We sell radio-control and small-robot parts online, and need a standard-size hobby servo that turns to a commanded angle within 180 degrees and holds it.
Most returns in this class are for stripped gears, torn leads or a poor fit in the customer's frame.

1. At 6 V it must give 0.40 N m at stall and turn 60 degrees in 0.19 s unloaded. Steady loads reach 0.13 N m.
2. It follows 50 Hz pulses: 1.52 ms is neutral, and 0.6 and 2.4 ms are 90 degrees either way. A wrong pulse must not damage it.
3. It runs on 4.8 to 6 V and draws at most 1 A at stall.
4. It fits a panel cut-out of 41 x 20.5 mm. Four 4.4 mm rubber mounts on 48.4 x 10 mm slide in through 2.4 mm slots. The output axis lies 10 mm from the middle of that pattern, along its length.
5. It may reach 28 mm below the mounting face and 18 mm above it.
6. It takes horns with a 25-tooth spline, 5.9 mm across and 4 mm deep, held by a 2.6 mm self-tapping screw.
7. Its lead reaches a receiver 200 mm away and ends in a three-way plug for 0.64 mm square pins at 2.54 mm pitch. Customers unplug it by the lead, and that must not break a connection.
8. With its lead it weighs at most 42 g.
9. It works in dusty, dry places and in air of 30 to 80% humidity.
10. It survives a 5-second stall at 6 V, and a 1 m drop in a padded envelope.
11. We expect 500,000 a year, at a factory cost of at most 2.20 US dollars, packed.
12. The maker has a toolroom, die casting, stamping, circuit board assembly, injection moulding, turning, die cutting and gear hobbing from module 0.3 up, and buys motors, fasteners, bearings and cable from catalogue suppliers.

**Design reasoning**

**What the output asks of a small motor**

1. *Loads.* On a 30 mm horn, 0.40 N m is 0.40 / 0.030 = 13 N. Sixty degrees in 0.19 s is 316 degrees a second, or 53 rpm. The worst cases are a stall against the load, a stall against an end stop, and a side pull on the horn.

2. *Motor.* I choose a bought three-pole brushed motor, 17 mm across and 16.3 mm long, which gives 2.5 mN m and draws 0.9 A at stall, and runs at 13,400 rpm. A coreless motor would start faster, but the cost aim rules it out.

3. *Reduction, 252:1.* Speed: 13,400 / 252 = 53 rpm. Torque: 2.5 mN m x 252 x 0.65 = 0.41 N m. The efficiency of 65% is an estimate and depends on silicone grease on teeth, pins, thrust faces and output bearings.

**Fitting 252:1 between walls 17.8 mm apart**

4. *Four spur stages, not three.* The case leaves a gear room 17.8 mm wide. A last wheel of module 0.5 that fits it gives 2.9:1 on an 11-tooth pinion. Two more stages would then need 9.3:1 each. Even with 9 teeth at module 0.3, that is a wheel of about 25 mm. Four stages fit: 9/49, 11/50, 10/35 and 11/32 teeth.

5. *Coarser and wider toward the output.* Modules run 0.3, 0.3, 0.4, 0.5, and wheel faces 1.0, 1.5, 2.8, 4.7 mm. The last mesh carries 0.40 N m / 7.52 mm base radius = 53 N. I estimate at most 53 MPa at the roots of the acetal teeth and 40 MPa in the nylon ones at stall, against yields of about 65 and 45 MPa. Nylon yields lower at 80% humidity or when hot, so its strength there must still be worked out. Steady load brings a third of the stall stresses.

6. *Moulded gears, not brass.* Hobbed brass wheels would stand more shock, but cost more in metal and machine time. The cost aim decides for unfilled plastic. Nylon and acetal alternate along the train, so that unlike materials mesh; only where the third gear stands on the first does nylon rub on nylon, greased. Only the motor pinion is brass, because it must grip a 1.0 mm shaft.

7. *Two pins for three gears.* The first and third gears share a 1.5 mm pin, 11.1 mm from the output; the second runs on its own pin. The long pin spans 10.1 mm between its seats. The 53 N bends it with 53 x 5.9 x 4.2 / 10.1 = 130 N mm, or about 390 MPa, which hardened steel carries easily.

8. *Room for damp nylon.* The first wheel may grow by about 0.06 mm in radius in humid air. The motor pinion is cut deep, which leaves 0.096 mm between wheel tips and pinion roots when dry.

**A case that keeps its centre distances**

9. *Three pieces, split across the height.* Two halves split lengthwise would cut through every bearing, since all axes lie on the centre plane. Here one deck in the middle case locates the output, the long pin and the motor, and a tower on it carries the short pin. Gears go in from above and electrics from below.

10. *ABS, moulded.* A die-cast aluminium middle would shed heat better, but its bearing seats would need machining, which the cost aim doesn't allow. The body is 19.9 x 40.7 mm at the lugs.

11. *Lugs on the top case.* They are 2.4 mm thick, and the end stops hang in the same piece, so the force on a stop reaches the frame without crossing a joint.

12. *Four 2 x 30 mm screws from below.* They clamp all three pieces and have about 4 mm of full thread in the top case.

**Holding and measuring the output**

13. *Plain bearings at both ends.* Ball bearings would cut the play, but the cost aim rules them out. The output gear runs on a hollow spigot of the deck and in a nylon bush above, about 8 mm apart. Both have 0.12 mm of play.

14. *Potentiometer straight under the output.* It turns 1:1 with the gear, so gear backlash lies inside the control loop. Its shaft comes up through the spigot into a socket with two flats, where crush ribs take out the play.

15. *Stops in the case.* If the potentiometer's own stop took the stall, even its full 3 mm plastic shaft would see 16 x 400 / (π x 27) = 75 MPa, beyond nylon. Instead a tab on the output gear meets the top case at 95 degrees either way. The force is 0.40 / 0.0062 = 65 N on 3.5 mm², or 19 MPa. The 200-degree track still has 5 degrees left at each end.

**Electrics and the pulled lead**

16. *One board, 36 x 17 x 1 mm,* closes the bottom of the electrics room. Motor and potentiometer are soldered to it, so no wires run between them. Crush ribs hold both in the middle case, and pips on the cover press the board up. Its control chip must take no command beyond 90 degrees either way, and cut the motor to half its current after 5 seconds of stall, until the output gets to its angle. Neither limit is in the model yet.

17. *Lead.* Three 1.2 mm cores leave through a soft grommet, which the case squeezes by 0.5 mm. Inside, a hot-melt bead 4.4 mm wide bonds the 3.6 mm wide lead to the board and stops on the grommet, so a pull should go into the board and the grommet, and not into the cores' solder joints.

**Making**

- Case pieces, gears, bush, grommet and plug housing: injection moulded, which 500,000 a year pays for. They need draft, even walls and cored stops. Each gear has three pin gates in sunken wells, clear of its thrust faces.
- Motor pinion: turned, drilled, hobbed, tumbled.
- Board: etched, reflowed, programmed, tall parts soldered through.
- Label: die cut from PET film.
- Bought: motor, potentiometer, needle rollers as pins, screws, contacts, cable, hot melt.

**Assembly and service**

1. Press the pinion on the motor; solder motor and potentiometer to the board.
2. Thread the grommet on the lead, solder the lead, pour the bead. Crimp and latch the contacts.
3. Press this unit into the middle case from below and seat the grommet.
4. Push in both pins. Set the potentiometer to mid-track.
5. Fit the first, second, output and third gears in that order, with grease. The third goes last because its wheel overlaps the output wheel.
6. Press the bush into the top case and lower it on.
7. Fit the cover, drive the screws, test, and stick on the label.

For service, with the horn off, four screws free the top case and the gears lift out.

**Check against the brief**

1. Torque: 0.41 N m calculated, to be tested with the real efficiency. Speed: missed. The motor's unloaded speed gives 60 / (6 x 53.2) = 0.188 s, and friction and run-up, still to be tested, add more than the 0.002 s left. A faster winding with the same torque isn't enough, because 1 A allows only about a tenth more speed, or 0.188 / 1.1 = 0.17 s. I estimate the rotor at 4 g and 11 mm across, or 6 x 10^-8 kg m², so its run-up would add 6 x 10^-8 x 1,540 / 0.0025 = 0.037 s and make it 0.21 s, before friction. What has to be worked out is a motor with a lighter rotor and smaller losses that 1 A and the cost aim still allow. Steady load: about 17 MPa at the worst tooth; life to be tested.
2. Pulses and travel: the stops allow 95 degrees either way. Scale: missed. At 10 µs a degree, 0.6 and 2.4 ms give 92 and 88 degrees, so the board needs its own scale on each side, to be tested. Wrong pulse: open, to be tested. Without a limit, as drawn, it would end on the stops, but hitting them at full speed adds the rotor's inertia and can strip teeth, and a wrong pulse that lasts for minutes would overheat the stalled motor. So the board must limit every command to 90 degrees either way, 5 short of the stops. At full speed the rotor holds about 0.06 J. Fully reversed at 90 degrees, the motor brakes with about 1.5 times its stall torque and stops within 0.06 / (1.5 x 0.0025 x 252) = 0.063 rad, or 3.6 degrees. A test must show that the real overshoot stays short of the stops.
3. Current: not shown for the present motor. Its rated 0.9 A and the board's 8 mA leave 0.09 A below 1 A, and its supplier must state the tolerance; open for the faster one, which draws more for the same torque. Running on 4.8 V: to be tested.
4. Cut-out, mounts and output position: met, with 40.7 x 19.9 mm in 41 x 20.5, 4.4 mm holes and 2.4 mm slots on 48.4 x 10, and the axis 10 mm from their middle. The grommet stands 3.7 mm past the cut-out's edge, so the lead end goes in first, tilted; to be tested.
5. Height: met, 25.4 mm of 28 below and 16.3 mm of 18 above.
6. Horn: spline and screw met, with 25 teeth, 5.9 mm across and 4 mm long, and a 2.15 mm pilot for the 2.6 mm screw. A horn that sits the full 4 mm deep ends level with the case's boss, so the boss must be drawn lower, and a test must show that the horn clears it.
7. Lead: reach met, with about 260 mm free for 200. Plug: met, with 0.9 mm holes at 2.54 mm pitch. Pull: to be tested, also on the plug's crimps and lances, which take it first; the bead is narrower than the opening in the wall, so its bond to the board must carry much of it, or the bead must be wider.
8. Mass: met, about 37 g of 42 estimated.
9. Dust and humidity: to be tested. The seams are stepped but have no gaskets.
10. Stall and drop: to be tested. At full current a stall of minutes would overheat the motor, which can burn a hand or start a fire. So after 5 seconds of stall the board must cut the motor back to half its current, which it doesn't do yet. That would still carry the steady load, with 0.41 x 0.8 / 2 = 0.16 N m on 4.8 V, but let a heavier one sink; whether the motor stays cool enough at a quarter of the heat is to be tested.
11. Cost: not costed; parts, work and packing must be summed against 2.20 dollars before release. Plastic gears, plain bearings and the brushed motor serve it.

The price of plain bearings is play: I estimate that the output rocks about 2.5 degrees with the motor held. The brief gives no limit, so the buyer must be asked whether that will do. The first stage is the most sensitive to moulding errors: by my estimate, a further 0.05 mm of centre distance leaves barely one pair of teeth in contact while its wheel is dry, so the middle case's mould must hold it closer.

The model below still has the motor that is too slow, a board without its limits and its scale for each side, and a boss that is too high. I won't release it until all three are put right.

design.py (build123d, millimetres) builds the pieces and their assembly, and ends with product, the parts list, where each made piece names the folder of its shop programs. Its other words: bodies: what moves as one, the first standing still; joins: how the copies of a body hold; joints: a tree, each at 0 in the pose drawn; flexible: thin and springy; stops: copies that meet at the end of a range; couples: gears, screws, belts and cables; cables: drawn only; order: each copy with the way it comes from, and how far; show: about six seconds of the product at work; stands: false if it is held, hung or bolted down; mounted: what a wall, door or bench holds; in_place: wound, tied or threaded where it sits; yearly: how many are made in a year; spec: the ratings, loads, sizes and flows of such a product; drives: what moves each axis; tools: tool points with their payload. Part 1 of 2:

FILE: design.py
"""The pulse sets an angle within 180 degrees. A potentiometer keyed to the output gear measures it, and the amplifier drives the motor until they agree."""
from math import acos, cos, pi, radians, sin, tan

from build123d import *


# Case. Z_ sizes are heights above the screw heads that it stands on; the output and the lead are at the -y end.
CASE_W, CASE_L, CASE_R = 19.9, 40.7, 1.2  # at the upper seam
DRAFT, DEEP_DRAFT, SHORT_DRAFT = 1, 0.5, 3
WALL, SKIN = 1.05, 1.1  # sides, and floor and roof
Z_BASE, Z_LOW_SEAM, Z_SEAM, BASE_R = 0.8, 5.0, 25.4, 0.7
RIM, TONGUE_H, SEAM_PLAY = 0.45, 0.6, 0.06  # the rebate of both seams
Z_LID_SEAT, Z_COVER_SEAT = Z_SEAM - TONGUE_H, Z_LOW_SEAM - TONGUE_H
SEAM_BREAK = 0.12  # the broken edge that marks each seam
Z_DECK = 22.3  # the floor of the gear room
LOW_INSET = (Z_SEAM - Z_LOW_SEAM) * tan(radians(DEEP_DRAFT))
LEAD_IN, INSIDE_R = 0.3, 0.3

# Case screws: their low heads bear on the underside of the cover
SCREW_X, SCREW_Y, HEAD_D, HEAD_H, HEAD_R = 7.6, 18, 3.5, Z_BASE, 0.4
SCREW_D, SCREW_L, SCREW_PITCH, SCREW_POINT_L, SCREW_HOLE_D = 2, 30, 0.9, 1.6, 2.25
CROSS_L, CROSS_W, CROSS_H = 2, 0.5, 0.8
PILOT_D, PILOT_L, POST_R, POST_BLEND_R = 1.65, 7.6, 2.05, 0.6
SCREWS = [(i * SCREW_X, j * SCREW_Y) for j in (-1, 1) for i in (-1, 1)]

# Gear train: module, teeth, profile shift and tip diameter of each pinion and its wheel
PINION_1, WHEEL_1 = (0.3, 9, 0.38, 3.5), (0.3, 49, -0.5, 15.03)
PINION_2, WHEEL_2 = (0.3, 11, 0.55, 4.19), (0.3, 50, -0.38, 15.4)
PINION_3, WHEEL_3 = (0.4, 10, 0.3, 5.04), (0.4, 35, 0.24, 14.95)
PINION_4, WHEEL_4 = (0.5, 11, 0.6, 7.0), (0.5, 32, 0.18, 17.18)
CENTRES_1, CENTRES_2_3, CENTRES_4 = 8.7, 9.2, 11.1  # where the shifted teeth mesh with their backlash
PRESSURE_ANGLE, PINION_BACKLASH, WHEEL_BACKLASH = 20, 0.02, 0.04  # what comes off the teeth's thickness
Y_OUTPUT = -10
Y_LONG_PIN = Y_OUTPUT + CENTRES_4
Y_MOTOR = Y_LONG_PIN + CENTRES_1
Y_SHORT_PIN = Y_LONG_PIN + CENTRES_2_3  # beyond the motor's axis, so that its tower clears the first wheel
PIN_D, LONG_PIN_L, SHORT_PIN_L = 1.5, 13.8, 9.8  # standard needle rollers
PIN_SEAT_D, GEAR_BORE_D, PIN_LEAD_IN = 1.52, 1.54, 0.15  # the long pin is shut in between two blind seats
PIN_RIBS, PIN_RIB_D, PIN_GROOVE_D = 8, 1.46, 1.6  # the short pin's crush ribs, and the room that they give into
Z_LONG_PIN, Z_SHORT_PIN = 21.3, 25.8
WHEEL_1_H, WHEEL_2_H, WHEEL_3_H, WHEEL_4_H = 1.0, 1.5, 2.8, 4.7
END_PLAY, WHEEL_GAP = 0.2, 0.5  # end play and tilt together leave 0.15 of the gap between wheels
THRUST_PAD_H, COLLAR_D, COLLAR_H = 0.3, 2.8, 0.2  # gear 1 stands on a pad and carries gear 3 on a plain collar
Z_GEAR_1 = Z_DECK + THRUST_PAD_H
Z_GEAR_2 = Z_GEAR_1 + WHEEL_1_H + WHEEL_GAP
Z_GEAR_3 = Z_OUTPUT = Z_GEAR_2 + WHEEL_2_H + WHEEL_GAP
GEAR_1_H, GEAR_3_PINION_H = Z_GEAR_3 - Z_GEAR_1, WHEEL_4_H + WHEEL_GAP
GEAR_2_H, HAT_D, HAT_H, HAT_WALL, HAT_R = 10.1, 10.2, 4.9, 1.0, 0.8  # its bore is 6.2 long
DISH_3_D, DISH_3_H, DISH_4_D, WEB_4_H = 7, 1.6, 12.6, 1.5
HUB_FOOT_D, HUB_D = 8.4, 6.9
GATES, WELL_D, WELL_H = 3, 1.8, 0.2  # each gear's pin gates lie in wells of its flat side, off the thrust faces
GATE_1_R, GATE_2_R, GATE_3_R, GATE_4_R = 3.6, 5.6, 5.0, 4.4

# Output shaft: the standard 25-tooth servo spline, with a pilot for the 2.6 horn screw
SPLINE_TEETH, SPLINE_D, SPLINE_ROOT_D, SPLINE_L, SPLINE_LEAD_IN, Z_TIP = 25, 5.9, 5.5, 4, 0.25, 41.7
HORN_PILOT_D, HORN_PILOT_L = 2.15, 7.2
JOURNAL_D, RUNNING_PLAY = 5.92, 0.12  # the least that moulded sizes allow; the output rocks 2.5 degrees with the motor held
BUSH_D, BUSH_H, BUSH_PRESS, FLUTES, FLUTE_D, FLUTE_DEPTH = 10, 2, 0.1, 12, 1, 0.15
SPIGOT_FOOT_D, SPIGOT_D, SPIGOT_BORE_D, Z_SPIGOT = 6.2, 5.5, 3.5, 29.0  # the deck's boss under the output gear, whose socket has the same draft
KEY_D, KEY_FLATS, KEY_H = 3.3, 2.2, 4.5  # the socket for the potentiometer's shaft
KEY_RIB_D, KEY_RIB_Y, KEY_LEAD_L = 0.6, 0.6, 1  # two crush ribs on each of its flats take out the backlash

# End stops: a tab of the output gear meets one of two stops in the top case, and keeps the wiper on its track
TRAVEL, OVERTRAVEL = 90, 5  # commanded either way from neutral, and from there to the stop
STOP_ANGLE = TRAVEL + OVERTRAVEL
STOP_TAB_T, STOP_TAB_REACH, STOP_TAB_R = 2.4, 7.3, 0.4
STOP_REACH, STOP_W, STOP_WALL, STOP_R = 5.2, 3.3, 1.0, 0.3  # each is a cored box on the side wall, and ends outside the bush

# Top case
Z_LEDGE, Z_SHOULDER, Z_PLATFORM, Z_PAD, Z_RING, Z_BOSS = 33.2, 33.6, 35.6, 36.0, 37.2, 37.7
LEDGE_W, EDGE_R = 0.45, 0.15
PLATFORM_W, PLATFORM_D, PLATFORM_R, Y_PLATFORM_END = 17.8, 19.2, 0.9, 14.2
Y_PAD, BUMP_D = 1.9, 4.2
DISC_D, DISC_H, DISC_SLOPE, Y_DISC = 11.2, 0.15, 30, 12.9
RING_D, BOSS_D, SHAFT_HOLE_D = 12.8, 10.8, 6.5
LABEL_W, LABEL_L, LABEL_T, LABEL_R, Y_LABEL, LABEL_PLAY = 16, 10.2, 0.2, 0.5, 8.1, 0.1
LABEL_RECESS = 0.25
Z_CEILING = Z_PLATFORM - SKIN
SOCKET_BOSS_D = 3.4
# Lugs: the standard servo's four slotted holes, for rubber mounts
LUG_W, LUG_SPAN, LUG_T, LUG_R = 18.3, 54.6, 2.4, 1.5
MOUNT_X, MOUNT_Y, MOUNT_D, MOUNT_SLOT, MOUNT_FLARE = 10, 48.4, 4.4, 2.4, 0.35
LUG_RIB_T, LUG_RIB_H = 1.3, 1.4

# Middle case
MID_WALL, DECK_T = 1.35, 1.3  # the wall at the deck; draft thins it toward the cover
Z_UNDER_DECK = Z_DECK - DECK_T
TOWER_D, TOWER_CAP_D, Z_TOWER_CEILING, TOWER_GAP = 7, 4.0, 24.8, 0.15  # the gap is to the first wheel's tips, all the way up
RIB_T, RIB_R = 1.0, 0.3
GUSSET_T, GUSSET_H, GUSSET_END_H = 1.6, 3.2, 1.5  # they carry the tooth force, and the push on the horn, from the spigot to the walls
RIB_END_X, RIB_ROOT = CASE_W / 2 - 0.9, 0.2  # where ribs end inside the wall, and what draft adds at their root
BOARD_RIB_X, Y_BOARD_RIBS = 7.7, -14  # inner edge and place of the ribs that nip the board at the lead's end
CRUSH = 0.05  # by which each crush rib stands into the motor or the potentiometer, and each of the cover's pips into the board
CRUSH_RIB_D, CRUSH_RIB_L, CRUSH_LEAD_L, CRUSH_LEAD_SLOPE = 1.0, 10, 2, 10
POT_SEAT_D, POT_WALL_L, POT_RIB_X, POT_RIB_L = 6.6, 8.6, 3.2, 4
PIP_D, PIP_H, PIP_SLOPE = 0.7, 0.3, 30

# Motor
MOTOR_D, MOTOR_L, MOTOR_BOSS_D, MOTOR_BOSS_H, MOTOR_SHAFT_D = 17, 16.3, 5, 1.6, 1.0
Z_MOTOR, MOTOR_SEAT_D, MOTOR_PLAY = 20.7, 7.4, 0.04
MOTOR_EDGE_R, FACE_HOLE_D, FACE_HOLES = 0.7, 1.6, [(-5, 0), (5, 0), (4.2, 4.2)]
UNIT_PLAY = 0.02  # round the shafts of motor and potentiometer
TAB_X, TAB_W, TAB_T, TAB_L = 6, 1.2, 0.3, 1.8
Z_PINION, PINION_H, PINION_BORE_D, PINION_CHAMFER = 22.4, 2.0, 0.95, 0.1
KNURL_TEETH, KNURL_ROOT_D, KNURL_D = 12, 0.88, 1.04  # its crests stand into the pinion's bore however it is drilled, and the brass gives into its grooves

# Feedback potentiometer: its body is pressed into a pocket under the deck, and its shaft turns with the output gear
POT_W, POT_H, Z_POT = 11, 4, 20.5
POT_BUSH_D, POT_BUSH_H, POT_PLAY = 4, 4.2, 0.1  # the play is at the mouth of its seat; draft closes it to 0.03
POT_SHAFT_D, POT_SHAFT_L, POT_FLATS, POT_FLATS_L = 3, 12.5, 2, 4.5
POT_LEG_X, POT_LEG_PITCH, POT_LEG_W, POT_LEG_T, POT_PIN_W, LEG_STICKOUT = 7, 2.5, 1.5, 0.3, 0.8, 0.7
POT_LEGS = [(1, -1), (1, 0), (1, 1), (-1, 0)]  # side and place of the three terminals and the stay

# Circuit board
BOARD_W, BOARD_L, BOARD_T, BOARD_PLAY = 17, 36, 1.0, 0.2
Z_BOARD = Z_MOTOR - MOTOR_L - BOARD_T
TAB_HOLE_D, LEG_HOLE_D, CORE_HOLE_D, BOSS_HOLE_D = 1.5, 1.1, 0.8, 5.3
X_CORE_HOLES, Y_CORE_HOLES, CORE_HOLE_PITCH = 3, -5.2, 2

# Grommet and lead
CORE_D, Z_LEAD = 1.2, 5.2
CORE_RISE = 60  # the angle at which the cores arch over into the board
FLANGE_W, FLANGE_H, FLANGE_T, FLANGE_R, FLANGE_EDGE_R = 7.4, 5.1, 1.5, 1.7, 0.6
NOSE_W, NOSE_H, NOSE_L, NOSE_R, NOSE_TAPER, NOSE_EDGE_R = 6.4, 4.1, 2.5, 1.3, 7, 0.4  # the nose tapers from the wall
NECK_W, NECK_H, NECK_L, NECK_R, INNER_FLANGE_T = 5.4, 3.4, 1.15, 0.6, 0.85
NECK_SQUEEZE = 0.5  # the cover presses the neck's walls together by 23%, so that they grip the lead
Y_GROMMET = -CASE_L / 2 + 0.15  # the face that bears on the end wall
Y_BEAD = Y_GROMMET + NECK_L + INNER_FLANGE_T
BEAD_W, BEAD_L, BEAD_H, BEAD_R = 4.4, 3, 2.6, 0.6  # hot melt bonds the lead to the board and stops on the grommet, so no pull reaches the solder

# Plug: the standard three-way servo plug, for 0.64 square pins at 2.54 pitch
PLUG_PITCH, PLUG_L, PLUG_W, PLUG_T, PLUG_BEVEL = 2.54, 14.2, 7.8, 2.42, 0.35
GRIP_L, GRIP_W, GRIP_T, GRIP_OFFSET = 4.9, 8.3, 2.9, 0.15  # the grip steps out on both edges and on the broad face without windows
WAY_W, WAY_T, WAY_L, PIN_HOLE = 1.95, 1.5, 13.3, 0.9
WINDOW_W, WINDOW_L, WINDOW_Y = 1.3, 4.2, 6.4
CONTACT_W, CONTACT_T, CONTACT_SHEET, CONTACT_L, BOX_L, CRIMP_L = 1.6, 1.2, 0.2, 11.6, 6.4, 3
LANCE_W, LANCE_L, LANCE_H, LANCE_PLAY = 0.8, 3, 0.5, 0.25  # the play lets it spring out behind the window's edge
PLUG_TURN, PLUG_LEAN = 14, 8
PLUG_AT = (-48.1, 6.4, GRIP_W / 2 * cos(radians(PLUG_LEAN)) + (GRIP_T / 2 - GRIP_OFFSET) * sin(radians(PLUG_LEAN)))

LEAD_WAY = [
    (0.2, -26.5, 5.2, -20), (-0.1, -30.5, 4.6, -55), (-2, -34.1, 3.8, -80), (-5.4, -35.9, 3.1, -90),
    (-9.6, -35.4, 2.6, -85), (-13.2, -32.7, 2.2, -70), (-15.6, -28.7, 1.8, -50), (-17.2, -23.5, 1.5, -15),
    (-19.4, -16, 1.3, 15), (-22.1, -8.8, 1.4, 30), (-24.2, -1.6, 1.7, 45), (-24.4, 6.2, 1.9, 65),
    (-22.6, 13.4, 2, 85), (-19.2, 17.8, 2.1, 95), (-13.8, 20.6, 2.1, 95), (-7.9, 22.2, 2.1, 95),
    (2, 23.6, 2.1, 95), (13, 22.6, 2.1, 95), (22, 16.5, 2.1, 95), (26.5, 7.5, 2.1, 95),
    (26.6, -2.4, 2.1, 95), (23.9, -11.9, 2.1, 95), (18.8, -23.3, 2.1, 95), (13.6, -33.1, 2.1, 95),
    (9.3, -38.2, 2, 90), (3.4, -41.4, 2, 85), (-3.1, -42.3, 2, 85), (-8.6, -40.7, 2, 85),
    (-15.1, -36.4, 2, 85), (-20.7, -30.8, 2, 85), (-26.3, -23.9, 2, 85), (-31, -18.7, 2, 85),
    (-36.1, -12.8, 2.1, 85), (-40.4, -6.2, 2.7, 85), (-44.2, -0.6, 3.5, 90),
]


def up(z):
    """A sketch plane at height z that faces up."""
    return Plane.XY.offset(z)


def down(z):
    """A sketch plane at height z that faces down; its y is the piece's y."""
    return Plane(origin=(0, 0, z), x_dir=(-1, 0, 0), z_dir=(0, 0, -1))


def disc(plane, d, *centres):
    with BuildSketch(plane) as sketch:
        with Locations(*(centres or [(0, 0)])):
            Circle(d / 2)
    return sketch.sketch


def slab(plane, w, l, r, *centres):
    with BuildSketch(plane) as sketch:
        with Locations(*(centres or [(0, 0)])):
            RectangleRounded(w, l, r) if r else Rectangle(w, l)
    return sketch.sketch


def case_outline(plane, inset=0):
    return slab(plane, CASE_W - 2 * inset, CASE_L - 2 * inset, max(CASE_R - inset, 0.3))


def corners(r, mode=Mode.ADD):
    """Adds to the open sketch, or takes from it, four patches that lie at r round the screws and run out over the corners."""
    with GridLocations(4 * SCREW_X, 2 * (SCREW_Y + SCREW_X), 2, 2):
        RectangleRounded(2 * (SCREW_X + r), 2 * (SCREW_X + r), r, mode=mode)


def room_outline(plane, w, l, post_r):
    """A rectangle with its corners given up to the four screw posts."""
    with BuildSketch(plane) as sketch:
        Rectangle(w, l)
        corners(post_r, Mode.SUBTRACT)
        fillet([v for v in sketch.vertices() if abs(v.X) > w / 2 - 0.01 or abs(v.Y) > l / 2 - 0.01], POST_BLEND_R)
    return sketch.sketch


def gear_room_outline(plane):
    return room_outline(plane, CASE_W - 2 * WALL, CASE_L - 2 * WALL, POST_R)


def pocket(sketch, depth, draft):
    """A drafted room whose far end has rounded corners."""
    with BuildPart() as room:
        extrude(sketch, depth, taper=draft)
        far_end = room.faces().sort_by(Axis((0, 0, 0), sketch.faces()[0].normal_at()))[-1]
        fillet(far_end.edges(), INSIDE_R)
    return room.part


def platform_outline(plane, inset=0):
    """The keyhole of the raised platform: round about the output, square over the gears."""
    with BuildSketch(plane) as sketch:
        with Locations((0, (Y_OUTPUT + Y_PLATFORM_END - inset) / 2)):
            RectangleRounded(PLATFORM_W - 2 * inset, Y_PLATFORM_END - inset - Y_OUTPUT, max(PLATFORM_R - inset, 0.4))
        with Locations((0, Y_OUTPUT)):
            Circle(PLATFORM_D / 2 - inset)
        fillet([v for v in sketch.vertices() if v.Y < 0 and abs(abs(v.X) - PLATFORM_W / 2 + inset) < 0.01], 1)
    return sketch.sketch


def teeth(plane, gear, backlash, first):
    """An involute spur gear's outline with round roots; one tooth points at the angle first."""
    module, count, shift, tip_d = gear
    alpha = radians(PRESSURE_ANGLE)
    pitch_r = module * count / 2
    base_r, tip_r, root_r = pitch_r * cos(alpha), tip_d / 2, pitch_r - module * (1.25 - shift)
    foot_r = root_r + module / 4
    thickness = module * (pi / 2 + 2 * shift * tan(alpha)) - backlash

    def half_angle(r):
        roll = acos(min(base_r / r, 1))
        return thickness / (2 * pitch_r) + tan(alpha) - alpha - tan(roll) + roll

    def point(r, angle):
        return (r * cos(angle), r * sin(angle))

    radii = [foot_r + (tip_r - foot_r) * k / 6 for k in range(7)]
    with BuildSketch(plane) as sketch:
        with BuildLine():
            edges = []
            for k in range(count):
                at, step = radians(first) + 2 * pi * k / count, 2 * pi / count
                rising = [point(r, at - half_angle(r)) for r in radii]
                falling = [point(r, at + half_angle(r)) for r in reversed(radii)]
                edges += [
                    Edge.make_spline([Vector(p) for p in rising]),
                    Edge.make_three_point_arc(rising[-1], point(tip_r, at), falling[0]),
                    Edge.make_spline([Vector(p) for p in falling]),
                    Edge.make_three_point_arc(falling[-1], point(root_r, at + step / 2), point(foot_r, at + step - half_angle(foot_r))),
                ]
            add(Wire(edges))
        make_face()
    return sketch.sketch


def pinion(plane, gear, toward):
    """A pinion, with a tooth toward its wheel."""
    return teeth(plane, gear, PINION_BACKLASH, toward)


def wheel(plane, gear, toward):
    """A wheel, with a gap toward its pinion."""
    return teeth(plane, gear, WHEEL_BACKLASH, toward + 180 / gear[1])


def ratio(driven, driver):
    """Turns of a pinion for one of its wheel."""
    return -driven[1] / driver[1]


def gate_wells(plane, r):
    """Sinks the wells that keep the marks of the pin gates under a gear's flat side."""
    with BuildSketch(plane) as wells:
        with PolarLocations(r, GATES):
            Circle(WELL_D / 2)
    extrude(wells.sketch, WELL_H, taper=45, mode=Mode.SUBTRACT)


def serrations(plane, count, root_d, tip_d):
    """Fine teeth, round at tip and root."""
    diameters = ((root_d + tip_d) / 2, tip_d, (root_d + tip_d) / 2, root_d)
    points = [Vector(diameters[k % 4] / 2, 0).rotate(Axis.Z, k * 90 / count) for k in range(4 * count + 1)]
    with BuildSketch(plane) as sketch:
        with BuildLine():
            for k in range(0, 4 * count, 2):
                ThreePointArc(*points[k:k + 3])
        make_face()
    return sketch.sketch


def rims(part, z, d):
    """The circular edges of diameter d at height z."""
    return [e for e in part.edges().filter_by(GeomType.CIRCLE) if abs(e.arc_center.Z - z) < 0.01 and abs(2 * e.radius - d) < 0.09]


def lead_in(plane, d, *centres, size=LEAD_IN):
    """Countersinks the mouths of holes of diameter d that run along the plane's normal."""
    for centre in centres or [(0, 0)]:
        with Locations(plane * Pos(*centre)):
            Cone(d / 2 + size, d / 2 - size, 2 * size, align=(Align.CENTER, Align.CENTER, Align.MIN), mode=Mode.SUBTRACT)


def flat_face(part, z):
    """The largest flat face at height z."""
    return part.faces().filter_by(Plane.XY).filter_by_position(Axis.Z, z - 0.01, z + 0.01).sort_by(SortBy.AREA)[-1]


def outer_edges(part, z):
    return flat_face(part, z).outer_wire().edges()


def upper_gear_room():
    """The room inside the top case, with the two end stops left hanging from its ceiling."""
    face = STOP_TAB_T / 2 - (Z_CEILING - Z_OUTPUT - WEB_4_H) * tan(radians(DEEP_DRAFT))  # the plane of the tab's drafted side
    length = 2 * (CASE_W / 2 - STOP_REACH)
    with BuildPart() as room:
        add(pocket(gear_room_outline(up(Z_LID_SEAT)), Z_SHOULDER - SKIN - Z_LID_SEAT, DRAFT))
        add(pocket(platform_outline(up(Z_SHOULDER - SKIN - INSIDE_R), WALL), Z_PLATFORM - Z_SHOULDER + INSIDE_R, DRAFT))
        with BuildSketch(down(Z_CEILING)):
            with Locations(Location((0, Y_OUTPUT, 0), STOP_ANGLE - 90)):
                with Locations((CASE_W / 2, face + STOP_W / 2)):
                    RectangleRounded(length, STOP_W, STOP_R)
                    RectangleRounded(length - 2 * STOP_WALL, STOP_W - 2 * STOP_WALL, STOP_R, mode=Mode.SUBTRACT)
            mirror(about=Plane.YZ)
        extrude(amount=Z_CEILING - Z_OUTPUT - WHEEL_4_H - WHEEL_GAP, taper=DEEP_DRAFT, mode=Mode.SUBTRACT)
    return room.part


def make_top_case():
    z_lug = Z_SEAM + LUG_T
    ledge_inset = (Z_LEDGE - Z_SEAM) * tan(radians(DRAFT)) + LEDGE_W
    pad_inset = (Z_PLATFORM - Z_LEDGE) * tan(radians(DRAFT)) + EDGE_R
    with BuildPart() as case:
        # Walls, shoulder and platform
        extrude(case_outline(up(Z_SEAM)), Z_LEDGE - Z_SEAM, taper=DRAFT)
        fillet(outer_edges(case, Z_LEDGE), EDGE_R)
        extrude(case_outline(up(Z_LEDGE), ledge_inset), Z_SHOULDER - Z_LEDGE, taper=DRAFT)
        fillet(outer_edges(case, Z_SHOULDER), EDGE_R)
        extrude(disc(up(Z_SHOULDER), DISC_D, (0, Y_DISC)), DISC_H, taper=DISC_SLOPE)
        extrude(platform_outline(up(Z_LEDGE)), Z_PLATFORM - Z_LEDGE, taper=DRAFT)
        fillet(outer_edges(case, Z_PLATFORM), EDGE_R - 0.03)
        # Label pad with its bump over the long pin, and the label's recess
        with BuildSketch(up(Z_PLATFORM)):
            with Locations((0, (Y_PAD + Y_PLATFORM_END - pad_inset) / 2)):
                RectangleRounded(PLATFORM_W - 2 * pad_inset, Y_PLATFORM_END - pad_inset - Y_PAD, PLATFORM_R - pad_inset)
            with Locations((0, Y_PAD)):
                Circle(BUMP_D / 2)
        extrude(amount=Z_PAD - Z_PLATFORM, taper=SHORT_DRAFT)
        extrude(slab(down(Z_PAD), LABEL_W + 2 * LABEL_PLAY, LABEL_L + 2 * LABEL_PLAY, LABEL_R, (0, Y_LABEL)), LABEL_RECESS, taper=SHORT_DRAFT, mode=Mode.SUBTRACT)
        # Stepped boss
        extrude(disc(up(Z_PLATFORM), RING_D, (0, Y_OUTPUT)), Z_RING - Z_PLATFORM, taper=DRAFT)
        extrude(disc(up(Z_RING), BOSS_D, (0, Y_OUTPUT)), Z_BOSS - Z_RING, taper=DRAFT)
        fillet(rims(case, Z_RING, RING_D) + rims(case, Z_BOSS, BOSS_D), EDGE_R)
        # Lugs, their ribs and slotted holes
        extrude(slab(up(Z_SEAM), LUG_W, LUG_SPAN, LUG_R), LUG_T, taper=DRAFT)
        with BuildSketch(Plane.YZ):
            tip, root = LUG_SPAN / 2 - 0.1, CASE_L / 2 - 0.2
            side = [(tip, z_lug), (tip - 0.1, z_lug + 0.15), (root, z_lug + LUG_RIB_H)]
            Polygon(*side, *[(-y, z) for y, z in reversed(side)], align=None)
        extrude(amount=LUG_RIB_T / 2, both=True)
        with BuildSketch(down(z_lug)):
            with GridLocations(MOUNT_X, MOUNT_Y, 2, 2):
                Circle(MOUNT_D / 2)
            with GridLocations(MOUNT_X, LUG_SPAN, 2, 2):
                Rectangle(MOUNT_SLOT, LUG_SPAN - MOUNT_Y)
                RegularPolygon(MOUNT_SLOT / 2 + MOUNT_FLARE, 4)
        extrude(amount=LUG_T, taper=DRAFT, mode=Mode.SUBTRACT)
        # Tongue, gear room with the end stops, and screw pilots
        extrude(case_outline(down(Z_SEAM), RIM + SEAM_PLAY), TONGUE_H, taper=SHORT_DRAFT)
        add(upper_gear_room(), mode=Mode.SUBTRACT)
        extrude(disc(up(Z_LID_SEAT), PILOT_D, *SCREWS), PILOT_L, taper=DEEP_DRAFT, mode=Mode.SUBTRACT)
        lead_in(up(Z_LID_SEAT), PILOT_D, *SCREWS)
        # Bush seat and shaft hole
        extrude(disc(up(Z_CEILING), BUSH_D, (0, Y_OUTPUT)), BUSH_H, mode=Mode.SUBTRACT)
        extrude(disc(up(Z_CEILING + BUSH_H), SHAFT_HOLE_D, (0, Y_OUTPUT)), Z_BOSS - Z_CEILING - BUSH_H, taper=DRAFT, mode=Mode.SUBTRACT)
        chamfer(rims(case, Z_CEILING, BUSH_D), LEAD_IN)
        # Sockets for the pins' upper ends; their faces take the gears' thrust, and the label closes the short pin's
        for y, z_face, z_end in (
            (Y_LONG_PIN, Z_GEAR_3 + GEAR_3_PINION_H + WHEEL_3_H - DISH_3_H + END_PLAY, Z_LONG_PIN + LONG_PIN_L + END_PLAY),
            (Y_SHORT_PIN, Z_GEAR_2 + GEAR_2_H + END_PLAY, Z_PAD),
        ):
            extrude(disc(down(Z_CEILING), SOCKET_BOSS_D, (0, y)), Z_CEILING - z_face, taper=DRAFT)
            extrude(disc(up(z_face), PIN_SEAT_D, (0, y)), z_end - z_face, mode=Mode.SUBTRACT)
            chamfer(rims(case, z_face, PIN_SEAT_D), PIN_LEAD_IN)
    return case.part


def grommet_notch():
    """The room of the grommet's neck in the end wall, across the lower seam."""
    with BuildSketch(Plane.XZ.offset(-Y_GROMMET).shift_origin((0, Y_GROMMET, Z_LEAD))) as sketch:
        RectangleRounded(NECK_W, NECK_H - NECK_SQUEEZE, NECK_R)
    return sketch.sketch


ROOM_INSET = MID_WALL - (Z_UNDER_DECK - Z_COVER_SEAT) * tan(radians(DEEP_DRAFT))  # of the inner wall, at the cover
ROOM_W, ROOM_L = CASE_W - 2 * ROOM_INSET, CASE_L - 2 * ROOM_INSET


def tower_room():
    """The bore that centres the motor's boss, and goes on up round the pinion."""
    with BuildPart() as room:
        extrude(disc(up(Z_MOTOR), MOTOR_BOSS_D + MOTOR_PLAY, (0, Y_MOTOR)), Z_TOWER_CEILING - Z_MOTOR, taper=DEEP_DRAFT)
    return room.part


def wall_ribs(x, y, depth):
    """Hangs a rib from the deck on each side wall, with its inner edge at x."""
    reach = RIB_END_X - x + RIB_ROOT
    centres = [(side * (RIB_END_X - reach / 2), y) for side in (-1, 1)]
    extrude(slab(down(Z_UNDER_DECK), reach, RIB_T + RIB_ROOT, RIB_R, *centres), depth, taper=DEEP_DRAFT)


def crush_ribs(centres, length, z=Z_UNDER_DECK, d=CRUSH_RIB_D, lead=CRUSH_LEAD_L):
    """Hangs round ribs from height z, each with a tapered lead-in."""
    extrude(disc(down(z), d, *centres), length)
    extrude(disc(down(z - length), d, *centres), lead, taper=CRUSH_LEAD_SLOPE)


def make_middle_case():
    z_tower, z_cap = Z_TOWER_CEILING + SKIN, Z_GEAR_2 + HAT_H - HAT_WALL
    z_foot, z_bush = Z_OUTPUT - END_PLAY, Z_POT + POT_BUSH_H + END_PLAY
    crush_x = (MOTOR_D / 2 - CRUSH + CRUSH_RIB_D / 2) * cos(radians(45))
    crush_y = POT_W / 2 - CRUSH + CRUSH_RIB_D / 2
    with BuildPart() as case:
        extrude(case_outline(down(Z_SEAM)), Z_SEAM - Z_LOW_SEAM, taper=DEEP_DRAFT)
        chamfer(outer_edges(case, Z_SEAM) + outer_edges(case, Z_LOW_SEAM), SEAM_BREAK)
        # Rebates, the rooms over and under the deck, and the grommet's notch
        extrude(case_outline(down(Z_LOW_SEAM), LOW_INSET + RIM + SEAM_PLAY), TONGUE_H, taper=SHORT_DRAFT)
        extrude(case_outline(down(Z_SEAM), RIM), TONGUE_H, taper=SHORT_DRAFT, mode=Mode.SUBTRACT)
        add(pocket(gear_room_outline(down(Z_LID_SEAT)), Z_LID_SEAT - Z_DECK, DRAFT), mode=Mode.SUBTRACT)
        add(pocket(room_outline(up(Z_COVER_SEAT), ROOM_W, ROOM_L, POST_R), Z_UNDER_DECK - Z_COVER_SEAT, DEEP_DRAFT), mode=Mode.SUBTRACT)
        extrude(grommet_notch(), -MID_WALL, mode=Mode.SUBTRACT)
        # Screw holes, each cored from both ends
        half = (Z_LID_SEAT - Z_COVER_SEAT) / 2
        extrude(disc(up(Z_COVER_SEAT), SCREW_HOLE_D, *SCREWS), half, taper=DEEP_DRAFT, mode=Mode.SUBTRACT)
        extrude(disc(down(Z_LID_SEAT), SCREW_HOLE_D, *SCREWS), half, taper=DEEP_DRAFT, mode=Mode.SUBTRACT)
        # Ribs down to the board
        wall_ribs(BOARD_RIB_X, Y_BOARD_RIBS, Z_UNDER_DECK - Z_BOARD - BOARD_T)
        # The motor's pocket: four crush ribs, on two screw posts and two wall ribs, grip the can, and its face stops on a seat
        wall_ribs(crush_x + RIB_ROOT, Y_MOTOR - crush_x, CRUSH_RIB_L + CRUSH_LEAD_L + LEAD_IN)
        crush_ribs([(i * crush_x, Y_MOTOR + j * crush_x) for i in (-1, 1) for j in (-1, 1)], CRUSH_RIB_L)
        with BuildSketch(down(Z_UNDER_DECK)):
            with Locations((0, Y_MOTOR)):
                Circle(MOTOR_SEAT_D / 2)
            with Locations((0, Y_LONG_PIN)):
                Circle(SOCKET_BOSS_D / 2)
        extrude(amount=Z_UNDER_DECK - Z_MOTOR, taper=DRAFT)
        # The potentiometer's pocket: four crush ribs on two walls keep its square body from turning, and its face stops on a seat
        walls = [(0, Y_OUTPUT + j * (crush_y + CRUSH_RIB_D / 2)) for j in (-1, 1)]
        extrude(slab(down(Z_UNDER_DECK), POT_WALL_L, RIB_T + RIB_ROOT, RIB_R, *walls), POT_RIB_L + CRUSH_LEAD_L + LEAD_IN, taper=DEEP_DRAFT)
        crush_ribs([(i * POT_RIB_X, Y_OUTPUT + j * crush_y) for i in (-1, 1) for j in (-1, 1)], POT_RIB_L)
        extrude(disc(down(Z_UNDER_DECK), POT_SEAT_D, (0, Y_OUTPUT)), Z_UNDER_DECK - Z_POT, taper=DRAFT)
        # Hollow spigot for the output gear, with gussets to three walls; its bore centres the potentiometer's bush
        extrude(disc(up(Z_DECK), SPIGOT_FOOT_D, (0, Y_OUTPUT)), z_foot - Z_DECK, taper=DEEP_DRAFT)
        fillet(rims(case, Z_DECK, SPIGOT_FOOT_D), INSIDE_R)
        extrude(disc(up(z_foot), SPIGOT_D, (0, Y_OUTPUT)), Z_SPIGOT - LEAD_IN - z_foot, taper=DEEP_DRAFT)
        extrude(flat_face(case, Z_SPIGOT - LEAD_IN), LEAD_IN, taper=45)
        for (x, y), to_outside in (((1, 0), CASE_W / 2), ((-1, 0), CASE_W / 2), ((0, -1), CASE_L / 2 + Y_OUTPUT)):
            for reach, height in ((SPIGOT_D / 2, GUSSET_H), (to_outside - WALL + INSIDE_R, GUSSET_END_H)):
                with BuildSketch(Plane(origin=(0, Y_OUTPUT, Z_DECK), x_dir=(-y, x, 0), z_dir=(x, y, 0)).offset(reach)):
                    Trapezoid(GUSSET_T, height, 90 - DRAFT, align=(Align.CENTER, Align.MIN))
            loft(ruled=True)
        extrude(disc(up(Z_POT), POT_BUSH_D + POT_PLAY, (0, Y_OUTPUT)), z_bush - Z_POT, taper=DEEP_DRAFT, mode=Mode.SUBTRACT)
        extrude(disc(up(z_bush), SPIGOT_BORE_D, (0, Y_OUTPUT)), Z_SPIGOT - z_bush, taper=DEEP_DRAFT, mode=Mode.SUBTRACT)
        lead_in(up(Z_POT), POT_BUSH_D + POT_PLAY, (0, Y_OUTPUT))
        # Tower over the motor pinion: it carries the short pin, and is cut back so that gear 1 drops straight past it
        extrude(disc(up(Z_DECK), TOWER_D, (0, Y_MOTOR)), z_tower - Z_DECK, taper=DRAFT)
        extrude(disc(up(z_tower), TOWER_CAP_D, (0, Y_SHORT_PIN)), z_cap - z_tower, taper=DRAFT)
        extrude(disc(up(Z_DECK), WHEEL_1[3] + 2 * TOWER_GAP, (0, Y_LONG_PIN)), z_cap - Z_DECK, taper=-DEEP_DRAFT, mode=Mode.SUBTRACT)
        add(tower_room(), mode=Mode.SUBTRACT)
        lead_in(up(Z_MOTOR), MOTOR_BOSS_D + MOTOR_PLAY, (0, Y_MOTOR))
        # Thrust pad of gear 1, and the sockets for the pins' lower ends
        extrude(disc(up(Z_DECK), SOCKET_BOSS_D, (0, Y_LONG_PIN)), THRUST_PAD_H, taper=DRAFT)
        extrude(disc(down(Z_GEAR_1), PIN_SEAT_D, (0, Y_LONG_PIN)), Z_GEAR_1 - Z_LONG_PIN, mode=Mode.SUBTRACT)
        chamfer(rims(case, Z_GEAR_1, PIN_SEAT_D), PIN_LEAD_IN)
        mouth = down(z_cap).shift_origin((0, Y_SHORT_PIN, z_cap))
        extrude(serrations(mouth, PIN_RIBS, PIN_RIB_D, PIN_GROOVE_D), z_cap - Z_SHORT_PIN, mode=Mode.SUBTRACT)
        lead_in(mouth, PIN_D, size=PIN_LEAD_IN)
    return case.part


def make_bottom_cover():
    z_floor = Z_BASE + SKIN
    with BuildPart() as cover:
        extrude(case_outline(down(Z_LOW_SEAM), LOW_INSET), Z_LOW_SEAM - Z_BASE, taper=DEEP_DRAFT)
        fillet(outer_edges(cover, Z_BASE), BASE_R)
        # Rebate, tray and the grommet's notch
        extrude(case_outline(down(Z_LOW_SEAM), LOW_INSET + RIM), TONGUE_H, taper=SHORT_DRAFT, mode=Mode.SUBTRACT)
        add(pocket(room_outline(down(Z_COVER_SEAT), ROOM_W, ROOM_L, POST_R), Z_COVER_SEAT - z_floor, DRAFT), mode=Mode.SUBTRACT)
        extrude(grommet_notch(), -MID_WALL, mode=Mode.SUBTRACT)
        # Ribs whose pips crush as the screws close the case: they press the board on the motor and on the middle case's ribs
        reach, z_ribs = RIB_END_X - BOARD_RIB_X, Z_BOARD + CRUSH - PIP_H
        places = [(side, y) for side in (-1, 1) for y in (Y_BOARD_RIBS, Y_MOTOR)]
        extrude(slab(up(z_floor), reach, RIB_T, RIB_R, *[(side * (RIB_END_X - reach / 2), y) for side, y in places]), z_ribs - z_floor, taper=DRAFT)
        extrude(disc(up(z_ribs), PIP_D, *[(side * (BOARD_RIB_X + RIB_T / 2), y) for side, y in places]), PIP_H, taper=PIP_SLOPE)
        # Screw holes
        extrude(disc(down(Z_COVER_SEAT), SCREW_HOLE_D, *SCREWS), Z_COVER_SEAT - Z_BASE, taper=DEEP_DRAFT, mode=Mode.SUBTRACT)
        lead_in(up(Z_BASE), SCREW_HOLE_D - 0.1, *SCREWS)
    return cover.part


def make_gear_1():
    with BuildPart() as gear:
        extrude(wheel(up(0), WHEEL_1, 90), WHEEL_1_H)
        extrude(pinion(up(WHEEL_1_H), PINION_2, 90), GEAR_1_H - COLLAR_H - WHEEL_1_H)
        extrude(disc(down(GEAR_1_H), COLLAR_D), COLLAR_H)
        extrude(disc(up(0), GEAR_BORE_D), GEAR_1_H, mode=Mode.SUBTRACT)
        chamfer(rims(gear, 0, GEAR_BORE_D), PIN_LEAD_IN)
        gate_wells(up(0), GATE_1_R)
    return gear.part


def make_gear_2():
    with BuildPart() as gear:
        extrude(wheel(up(0), WHEEL_2, -90), WHEEL_2_H)
        extrude(disc(up(WHEEL_2_H), HAT_D), HAT_H - WHEEL_2_H, taper=DRAFT)
        fillet(outer_edges(gear, HAT_H), HAT_R)
        fillet(rims(gear, WHEEL_2_H, HAT_D), INSIDE_R)
        extrude(pinion(up(HAT_H), PINION_3, -90), GEAR_2_H - HAT_H)
        add(pocket(disc(up(0), HAT_D - 2 * HAT_WALL), HAT_H - HAT_WALL, DRAFT), mode=Mode.SUBTRACT)
        extrude(disc(up(0), GEAR_BORE_D), GEAR_2_H, mode=Mode.SUBTRACT)
        chamfer(rims(gear, HAT_H - HAT_WALL, GEAR_BORE_D), PIN_LEAD_IN)
        gate_wells(up(0), GATE_2_R)
    return gear.part


def make_gear_3():
    height = GEAR_3_PINION_H + WHEEL_3_H
    with BuildPart() as gear:
        extrude(pinion(up(0), PINION_4, -90), GEAR_3_PINION_H)
        extrude(wheel(up(GEAR_3_PINION_H), WHEEL_3, 90), WHEEL_3_H)
        add(pocket(disc(down(height), DISH_3_D), DISH_3_H, SHORT_DRAFT), mode=Mode.SUBTRACT)
        extrude(disc(up(0), GEAR_BORE_D), height, mode=Mode.SUBTRACT)
        chamfer(rims(gear, 0, GEAR_BORE_D), PIN_LEAD_IN)
        gate_wells(down(height), GATE_3_R)
    return gear.part


def double_flat(plane, d, across):
    """A round with two flats, which face along x."""
    with BuildSketch(plane) as sketch:
        Circle(d / 2)
        Rectangle(across, 2 * d, mode=Mode.INTERSECT)
    return sketch.sketch


def make_output_gear():
    height, shoulder = Z_TIP - Z_OUTPUT, Z_CEILING - END_PLAY - Z_OUTPUT
    socket_d, socket_h = SPIGOT_D + RUNNING_PLAY, Z_SPIGOT - Z_OUTPUT
    with BuildPart() as gear:
        # Wheel, dished from above round its hub
        extrude(wheel(up(0), WHEEL_4, 90), WHEEL_4_H)
        add(pocket(disc(down(WHEEL_4_H), DISH_4_D), WHEEL_4_H - WEB_4_H, SHORT_DRAFT), mode=Mode.SUBTRACT)
        extrude(disc(up(WEB_4_H), HUB_FOOT_D), socket_h + SKIN - WEB_4_H, taper=SHORT_DRAFT)
        extrude(disc(up(socket_h + SKIN), HUB_D), shoulder - socket_h - SKIN, taper=DEEP_DRAFT)
        fillet(rims(gear, WEB_4_H, HUB_FOOT_D) + rims(gear, socket_h + SKIN, HUB_D), INSIDE_R)
        extrude(disc(up(shoulder), JOURNAL_D), height - SPLINE_L - shoulder)
        # Stop tab: it ties web, rim and hub, and points away from gear 3 at neutral
        tab = slab(up(WEB_4_H), STOP_TAB_T, STOP_TAB_REACH, STOP_TAB_R, (0, -STOP_TAB_REACH / 2))
        extrude(tab, shoulder - WHEEL_GAP - WEB_4_H, taper=DEEP_DRAFT)
        # Spline with its lead-in, and the pilot for the horn screw
        extrude(serrations(up(height - SPLINE_L), SPLINE_TEETH, SPLINE_ROOT_D, SPLINE_D), SPLINE_L)
        with BuildSketch(Plane.XZ):
            r = SPLINE_D / 2 - SPLINE_LEAD_IN
            Polygon((r, height), (r + 1, height - 1), (r + 1, height), align=None)
        revolve(axis=Axis.Z, mode=Mode.SUBTRACT)
        extrude(disc(down(height), HORN_PILOT_D), HORN_PILOT_L, taper=DEEP_DRAFT, mode=Mode.SUBTRACT)
        chamfer(rims(gear, height, HORN_PILOT_D), LEAD_IN / 2)
        # Bearing socket, the key for the potentiometer's shaft with its lead-in, and the gates' wells
        extrude(disc(up(0), socket_d), socket_h, taper=DEEP_DRAFT, mode=Mode.SUBTRACT)
        extrude(double_flat(up(socket_h), KEY_D, KEY_FLATS), KEY_H, mode=Mode.SUBTRACT)
        chamfer(flat_face(gear, socket_h).inner_wires()[0].edges(), LEAD_IN)
        key_ribs = [(i * (POT_FLATS / 2 - CRUSH + KEY_RIB_D / 2), j * KEY_RIB_Y) for i in (-1, 1) for j in (-1, 1)]
        crush_ribs(key_ribs, KEY_H - KEY_LEAD_L - WHEEL_GAP, socket_h + KEY_H, KEY_RIB_D, KEY_LEAD_L)
        lead_in(up(0), socket_d)
        gate_wells(up(0), GATE_4_R)
    return gear.part


def make_output_bush():
    bore_d = JOURNAL_D + RUNNING_PLAY
    with BuildPart() as bush:
        extrude(disc(up(0), BUSH_D + BUSH_PRESS), BUSH_H)
        extrude(disc(up(0), bore_d), BUSH_H, mode=Mode.SUBTRACT)
        chamfer(rims(bush, BUSH_H, BUSH_D + BUSH_PRESS), LEAD_IN)
        chamfer(rims(bush, 0, bore_d), LEAD_IN / 2)
        with BuildSketch():  # flutes leave lands that give as the bush is pressed in
            with PolarLocations((BUSH_D + FLUTE_D) / 2 - FLUTE_DEPTH, FLUTES, 180 / FLUTES):
                Circle(FLUTE_D / 2)
        extrude(amount=BUSH_H, mode=Mode.SUBTRACT)
    return bush.part


def make_motor_pinion():
    with BuildPart() as gear:
        extrude(pinion(up(0), PINION_1, 0), PINION_H)
        extrude(disc(up(0), PINION_BORE_D), PINION_H, mode=Mode.SUBTRACT)
        chamfer(rims(gear, 0, PINION_BORE_D), PINION_CHAMFER)
    return gear.part


def make_motor():
    with BuildPart() as motor:  # the can's face lies on z = 0
        extrude(disc(down(0), MOTOR_D), MOTOR_L)
        fillet(rims(motor, 0, MOTOR_D), MOTOR_EDGE_R)
        extrude(disc(up(0), MOTOR_BOSS_D), MOTOR_BOSS_H)
        extrude(disc(down(-MOTOR_L), MOTOR_BOSS_D), MOTOR_BOSS_H)
        chamfer(rims(motor, MOTOR_BOSS_H, MOTOR_BOSS_D) + rims(motor, -MOTOR_L - MOTOR_BOSS_H, MOTOR_BOSS_D), LEAD_IN)
        extrude(slab(down(-MOTOR_L), TAB_T, TAB_W, 0, (-TAB_X, 0), (TAB_X, 0)), TAB_L)
        extrude(disc(down(0), FACE_HOLE_D, *FACE_HOLES), FACE_HOLE_D, mode=Mode.SUBTRACT)
        extrude(disc(down(MOTOR_BOSS_H), MOTOR_SHAFT_D + UNIT_PLAY), MOTOR_L + 2 * MOTOR_BOSS_H, mode=Mode.SUBTRACT)
    return motor.part


def make_motor_shaft():
    knurl_start = Z_PINION - Z_MOTOR
    with BuildPart() as shaft:
        extrude(disc(down(knurl_start), MOTOR_SHAFT_D), knurl_start + MOTOR_L + MOTOR_BOSS_H)
        extrude(serrations(up(knurl_start), KNURL_TEETH, KNURL_ROOT_D, KNURL_D), PINION_H - LEAD_IN)
        extrude(disc(up(knurl_start + PINION_H - LEAD_IN), KNURL_ROOT_D - UNIT_PLAY), LEAD_IN, taper=15)
    return shaft.part


def make_potentiometer():
    z_knee, z_shoulder = -POT_H + 0.5, Z_BOARD + BOARD_T - Z_POT
    with BuildPart() as pot:  # its face lies on z = 0
        extrude(slab(down(0), POT_W, POT_W, 1), POT_H)
        chamfer(outer_edges(pot, 0), LEAD_IN)
        extrude(disc(up(0), POT_BUSH_D), POT_BUSH_H)
        chamfer(outer_edges(pot, POT_BUSH_H), LEAD_IN)
        for side, k in POT_LEGS:
            with BuildSketch(Plane.XZ.offset(-k * POT_LEG_PITCH)):
                with BuildLine():
                    FilletPolyline((0, z_knee), (side * POT_LEG_X, z_knee), (side * POT_LEG_X, z_shoulder), radius=2 * POT_LEG_T)
                trace(line_width=POT_LEG_T)
            extrude(amount=POT_LEG_W / 2, both=True)
            extrude(slab(up(z_shoulder), POT_LEG_T, POT_PIN_W, 0, (side * POT_LEG_X, k * POT_LEG_PITCH)), -BOARD_T - LEG_STICKOUT)
        extrude(disc(down(POT_BUSH_H), POT_SHAFT_D + UNIT_PLAY), POT_BUSH_H + POT_H - 1, mode=Mode.SUBTRACT)
    return pot.part


def make_potentiometer_shaft():
    z_flats = POT_SHAFT_L - POT_FLATS_L
    with BuildPart() as shaft:  # at the middle of its track
        extrude(disc(down(z_flats), POT_SHAFT_D), z_flats + POT_H - 1)
        extrude(double_flat(up(z_flats), POT_SHAFT_D, POT_FLATS), POT_FLATS_L)
        chamfer(outer_edges(shaft, POT_SHAFT_L), LEAD_IN)
    return shaft.part


TAB_HOLES = [(side * TAB_X, Y_MOTOR) for side in (-1, 1)]
LEG_HOLES = [(side * POT_LEG_X, Y_OUTPUT + k * POT_LEG_PITCH) for side, k in POT_LEGS]
CORE_HOLES = [(X_CORE_HOLES + k * CORE_HOLE_PITCH, Y_CORE_HOLES) for k in (-1, 0, 1)]  # signal, supply, ground


def board_outline():
    return room_outline(up(0), BOARD_W, BOARD_L, POST_R + BOARD_PLAY)


def make_circuit_board():
    with BuildPart() as board:
        extrude(board_outline(), BOARD_T)
        for d, centres in ((BOSS_HOLE_D, [(0, Y_MOTOR)]), (TAB_HOLE_D, TAB_HOLES), (LEG_HOLE_D, LEG_HOLES), (CORE_HOLE_D, CORE_HOLES)):
            extrude(disc(up(0), d, *centres), BOARD_T, mode=Mode.SUBTRACT)
    return board.part


def lead_slot(plane):
    """The section of the flat lead."""
    with BuildSketch(plane) as sketch:
        SlotOverall(3 * CORE_D, CORE_D)
    return sketch.sketch

def make_grommet():
    outside = Plane.XZ  # the face that bears on the end wall; the nose points to -y
    with BuildPart() as grommet:
        extrude(slab(outside, FLANGE_W, FLANGE_H, FLANGE_R), FLANGE_T)
        fillet(grommet.faces().sort_by(Axis.Y)[0].edges(), FLANGE_EDGE_R)
        extrude(slab(outside, NOSE_W, NOSE_H, NOSE_R), FLANGE_T + NOSE_L, taper=NOSE_TAPER)
        fillet(grommet.faces().sort_by(Axis.Y)[0].edges(), NOSE_EDGE_R)
        extrude(slab(outside, NECK_W, NECK_H, NECK_R), -NECK_L)
        extrude(slab(outside.offset(-NECK_L), FLANGE_W, FLANGE_H, FLANGE_R), -INNER_FLANGE_T)
        extrude(lead_slot(outside), FLANGE_T + NOSE_L, both=True, mode=Mode.SUBTRACT)
    return grommet.part


def make_glue_bead():
    with BuildPart() as bead:  # it lies on the board, round the lead
        extrude(slab(up(0), BEAD_W, BEAD_L, BEAD_R, (0, BEAD_L / 2)), BEAD_H)
        fillet(outer_edges(bead, BEAD_H), BEAD_R - 0.1)
        extrude(lead_slot(Plane.XZ.shift_origin((0, 0, Z_LEAD - Z_BOARD - BOARD_T))), -BEAD_L, mode=Mode.SUBTRACT)
    return bead.part


def make_label():
    with BuildPart() as label:
        extrude(slab(up(0), LABEL_W, LABEL_L, LABEL_R), LABEL_T)
    return label.part


WAYS = [(k * PLUG_PITCH, 0) for k in (-1, 0, 1)]


def plug_ways():
    with BuildPart() as ways:
        extrude(slab(up(0), WAY_W, WAY_T, 0, *WAYS), WAY_L, taper=DEEP_DRAFT)
    return ways.part


def plug_windows():
    return slab(Plane.XZ, WINDOW_W, WINDOW_L, 0, *[(x, WINDOW_Y + WINDOW_L / 2) for x, _ in WAYS])


def make_plug_housing():
    with BuildPart() as plug:  # the lead enters at z = 0, the pins at the top
        extrude(slab(up(0), GRIP_W, GRIP_T, 0.2, (0, -GRIP_OFFSET)), GRIP_L, taper=DEEP_DRAFT)
        with BuildSketch(up(GRIP_L)) as nose:  # two bevels key it in a receiver's socket
            Rectangle(PLUG_W, PLUG_T)
            chamfer(nose.vertices().group_by(Axis.Y)[0], PLUG_BEVEL)
        extrude(amount=PLUG_L - GRIP_L, taper=DEEP_DRAFT)
        # Ways for the contacts, and funnelled holes for the pins
        add(plug_ways(), mode=Mode.SUBTRACT)
        extrude(slab(down(PLUG_L), PIN_HOLE + 0.6, PIN_HOLE + 0.6, 0, *WAYS), 0.3, taper=45, mode=Mode.SUBTRACT)
        extrude(slab(down(PLUG_L), PIN_HOLE, PIN_HOLE, 0, *WAYS), PLUG_L - WAY_L, mode=Mode.SUBTRACT)
        # Windows that the contacts' lances latch into
        extrude(plug_windows(), -PLUG_T, mode=Mode.SUBTRACT)
    return plug.part


def make_socket_contact():
    z_crimp, z_box, z_lance = WAY_L - CONTACT_L, WAY_L - BOX_L, WINDOW_Y + LANCE_PLAY
    inner_w, inner_t = CONTACT_W - 2 * CONTACT_SHEET, CONTACT_T - 2 * CONTACT_SHEET
    with BuildPart() as contact:  # placed as in the plug housing, without its inner spring leaf
        extrude(slab(up(z_crimp), CONTACT_W, CONTACT_T, 0.1), CONTACT_L)
        extrude(slab(up(z_crimp), inner_w, inner_t, 0), CONTACT_L, mode=Mode.SUBTRACT)
        extrude(slab(up(z_crimp + CRIMP_L), CONTACT_W, CONTACT_T, 0, (0, -CONTACT_T / 2)), z_box - z_crimp - CRIMP_L, mode=Mode.SUBTRACT)
        extrude(slab(up(z_crimp), CONTACT_SHEET, CONTACT_T, 0, (0, -CONTACT_T / 2)), CONTACT_L, mode=Mode.SUBTRACT)  # the seam of the folded strip
        extrude(slab(up(z_lance - 0.15), LANCE_W + 0.1, CONTACT_T, 0, (0, CONTACT_T / 2)), LANCE_L + 0.1, mode=Mode.SUBTRACT)
        with BuildSketch(Plane.YZ):
            y, z = CONTACT_T / 2, z_lance
            Polygon((y + LANCE_H, z), (y, z + LANCE_L), (y - CONTACT_SHEET, z + LANCE_L), (y + LANCE_H - CONTACT_SHEET, z), align=None)
        extrude(amount=LANCE_W / 2, both=True)
    return contact.part


def ground_pin(length):
    with BuildPart() as pin:
        extrude(disc(up(0), PIN_D), length)
        chamfer(pin.edges().filter_by(GeomType.CIRCLE), PIN_D / 10)
    return pin.part


def make_long_pin():
    return ground_pin(LONG_PIN_L)


def make_short_pin():
    return ground_pin(SHORT_PIN_L)


def make_case_screw():
    with BuildPart() as screw:
        extrude(disc(up(0), HEAD_D), HEAD_H)
        fillet(rims(screw, HEAD_H, HEAD_D), HEAD_R)
        # Shank, point and cross recess
        extrude(disc(down(0), SCREW_D), SCREW_L - SCREW_POINT_L)
        extrude(disc(down(SCREW_POINT_L - SCREW_L), SCREW_D), SCREW_POINT_L, taper=26)
        with BuildSketch(down(HEAD_H)):
            Rectangle(CROSS_L, CROSS_W)
            Rectangle(CROSS_W, CROSS_L)
        extrude(amount=CROSS_H, taper=SHORT_DRAFT, mode=Mode.SUBTRACT)
    return screw.part


PLUG_PLACE = Location(PLUG_AT, (0, 0, PLUG_TURN)) * Rot(0, PLUG_LEAN, 0) * Location(Plane(origin=(0, 0, 0), x_dir=(0, 0, 1), z_dir=(0, 1, 0)))


def core(k):
    """The way of one core from its hole in the board to its contact: k is -1 for signal, 0 for supply, 1 for ground."""
    x_hole, x = CORE_HOLES[k + 1][0], k * CORE_D
    y_in, y_out = Y_BEAD + BEAD_L, Y_GROMMET - FLANGE_T - NOSE_L
    bend_r = (Y_CORE_HOLES - y_in) / (1 + 2 * sin(radians(CORE_RISE)))
    way = [
        ((x_hole, Y_CORE_HOLES, Z_BOARD + BOARD_T), (0, 0, 1)),
        ((x_hole, Y_CORE_HOLES, Z_LEAD), (0, 0, 1)),
        (((x_hole + x) / 2, Y_CORE_HOLES - bend_r, Z_LEAD + 2 * bend_r * (1 - cos(radians(CORE_RISE)))), (0, -1, 0)),
        ((x, y_in + bend_r * sin(radians(CORE_RISE)), Z_LEAD + bend_r * (1 - cos(radians(CORE_RISE)))), (0, -cos(radians(CORE_RISE)), -sin(radians(CORE_RISE)))),
        ((x, y_in, Z_LEAD), (0, -1, 0)),
        ((x, y_out, Z_LEAD), (0, -1, 0)),
    ]
    centres = [Vector(0, y_out, Z_LEAD), *(Vector(p[:3]) for p in LEAD_WAY), Vector(PLUG_AT)]
    points = [Vector(way[-1][0])]
    for before, here, after, (*_, roll) in zip(centres, centres[1:], centres[2:], LEAD_WAY):
        right = (after - before).cross(Vector(0, 0, 1)).normalized()
        points.append(here - (right * cos(radians(roll)) + Vector(0, 0, sin(radians(roll)))) * k * CORE_D)
    mouth, crimp = ((PLUG_PLACE * Pos(-k * PLUG_PITCH, 0, z)).position for z in (0, WAY_L - CONTACT_L))
    points.append(mouth)
    way += [(here, (after - before).normalized()) for before, here, after in zip(points, points[1:], points[2:])]
    way += [(end, (crimp - mouth).normalized()) for end in (mouth, crimp)]
    return [["case", list(point), list(heading)] for point, heading in way]


if __name__ == "__main__":
    case_screw, socket_contact = make_case_screw(), make_socket_contact()
    assembly = Compound(children=[
        Location((0, 0, 0)) * make_middle_case(),  # Middle case-1
        Location((0, 0, 0)) * make_top_case(),  # Top case-1
        Location((0, 0, 0)) * make_bottom_cover(),  # Bottom cover-1
        *[Location((x, y, HEAD_H), (180, 0, 0)) * case_screw for x, y in SCREWS],  # Case screw
        Location((0, Y_LABEL, Z_PAD - LABEL_RECESS)) * make_label(),  # Label-1
        Location((0, Y_OUTPUT, Z_CEILING)) * make_output_bush(),  # Output bush-1
        Location((0, Y_OUTPUT, Z_OUTPUT)) * make_output_gear(),  # Output gear-1
        Location((0, Y_LONG_PIN, Z_GEAR_3)) * make_gear_3(),  # Third gear-1
        Location((0, Y_SHORT_PIN, Z_GEAR_2)) * make_gear_2(),  # Second gear-1
        Location((0, Y_LONG_PIN, Z_GEAR_1)) * make_gear_1(),  # First gear-1
        Location((0, Y_LONG_PIN, Z_LONG_PIN)) * make_long_pin(),  # Long pin-1
        Location((0, Y_SHORT_PIN, Z_SHORT_PIN)) * make_short_pin(),  # Short pin-1
        Location((0, Y_MOTOR, Z_PINION), (0, 0, -90)) * make_motor_pinion(),  # Motor pinion-1
        Location((0, Y_MOTOR, Z_MOTOR)) * make_motor(),  # Motor-1
        Location((0, Y_MOTOR, Z_MOTOR)) * make_motor_shaft(),  # Motor shaft-1
        Location((0, Y_OUTPUT, Z_POT)) * make_potentiometer(),  # Potentiometer-1
        Location((0, Y_OUTPUT, Z_POT)) * make_potentiometer_shaft(),  # Potentiometer shaft-1
        Location((0, 0, Z_BOARD)) * make_circuit_board(),  # Circuit board-1
        Location((0, Y_GROMMET, Z_LEAD)) * make_grommet(),  # Grommet-1
        Location((0, Y_BEAD, Z_BOARD + BOARD_T)) * make_glue_bead(),  # Glue bead-1
        PLUG_PLACE * make_plug_housing(),  # Plug housing-1
        *[PLUG_PLACE * Pos(x, y) * socket_contact for x, y in WAYS],  # Socket contact
    ])

MOTOR = "brushed DC motor 17 x 16.3, three-pole, insulating end cap, 6 V, 13400 rpm, 2.5 mN m and 0.9 A at stall, shaft 1.0 with a knurled end of 1.04"
POTENTIOMETER = "servo feedback potentiometer 11 mm, 5k linear over 200 degrees, 220 between its ends, 2 mN m, bush 4, shaft 3 with two flats, stand-off legs"
Z = [0, 0, 1]

product = {
    "name": "Hobby position servo, standard size, 180 degrees",
    "yearly": 500000,
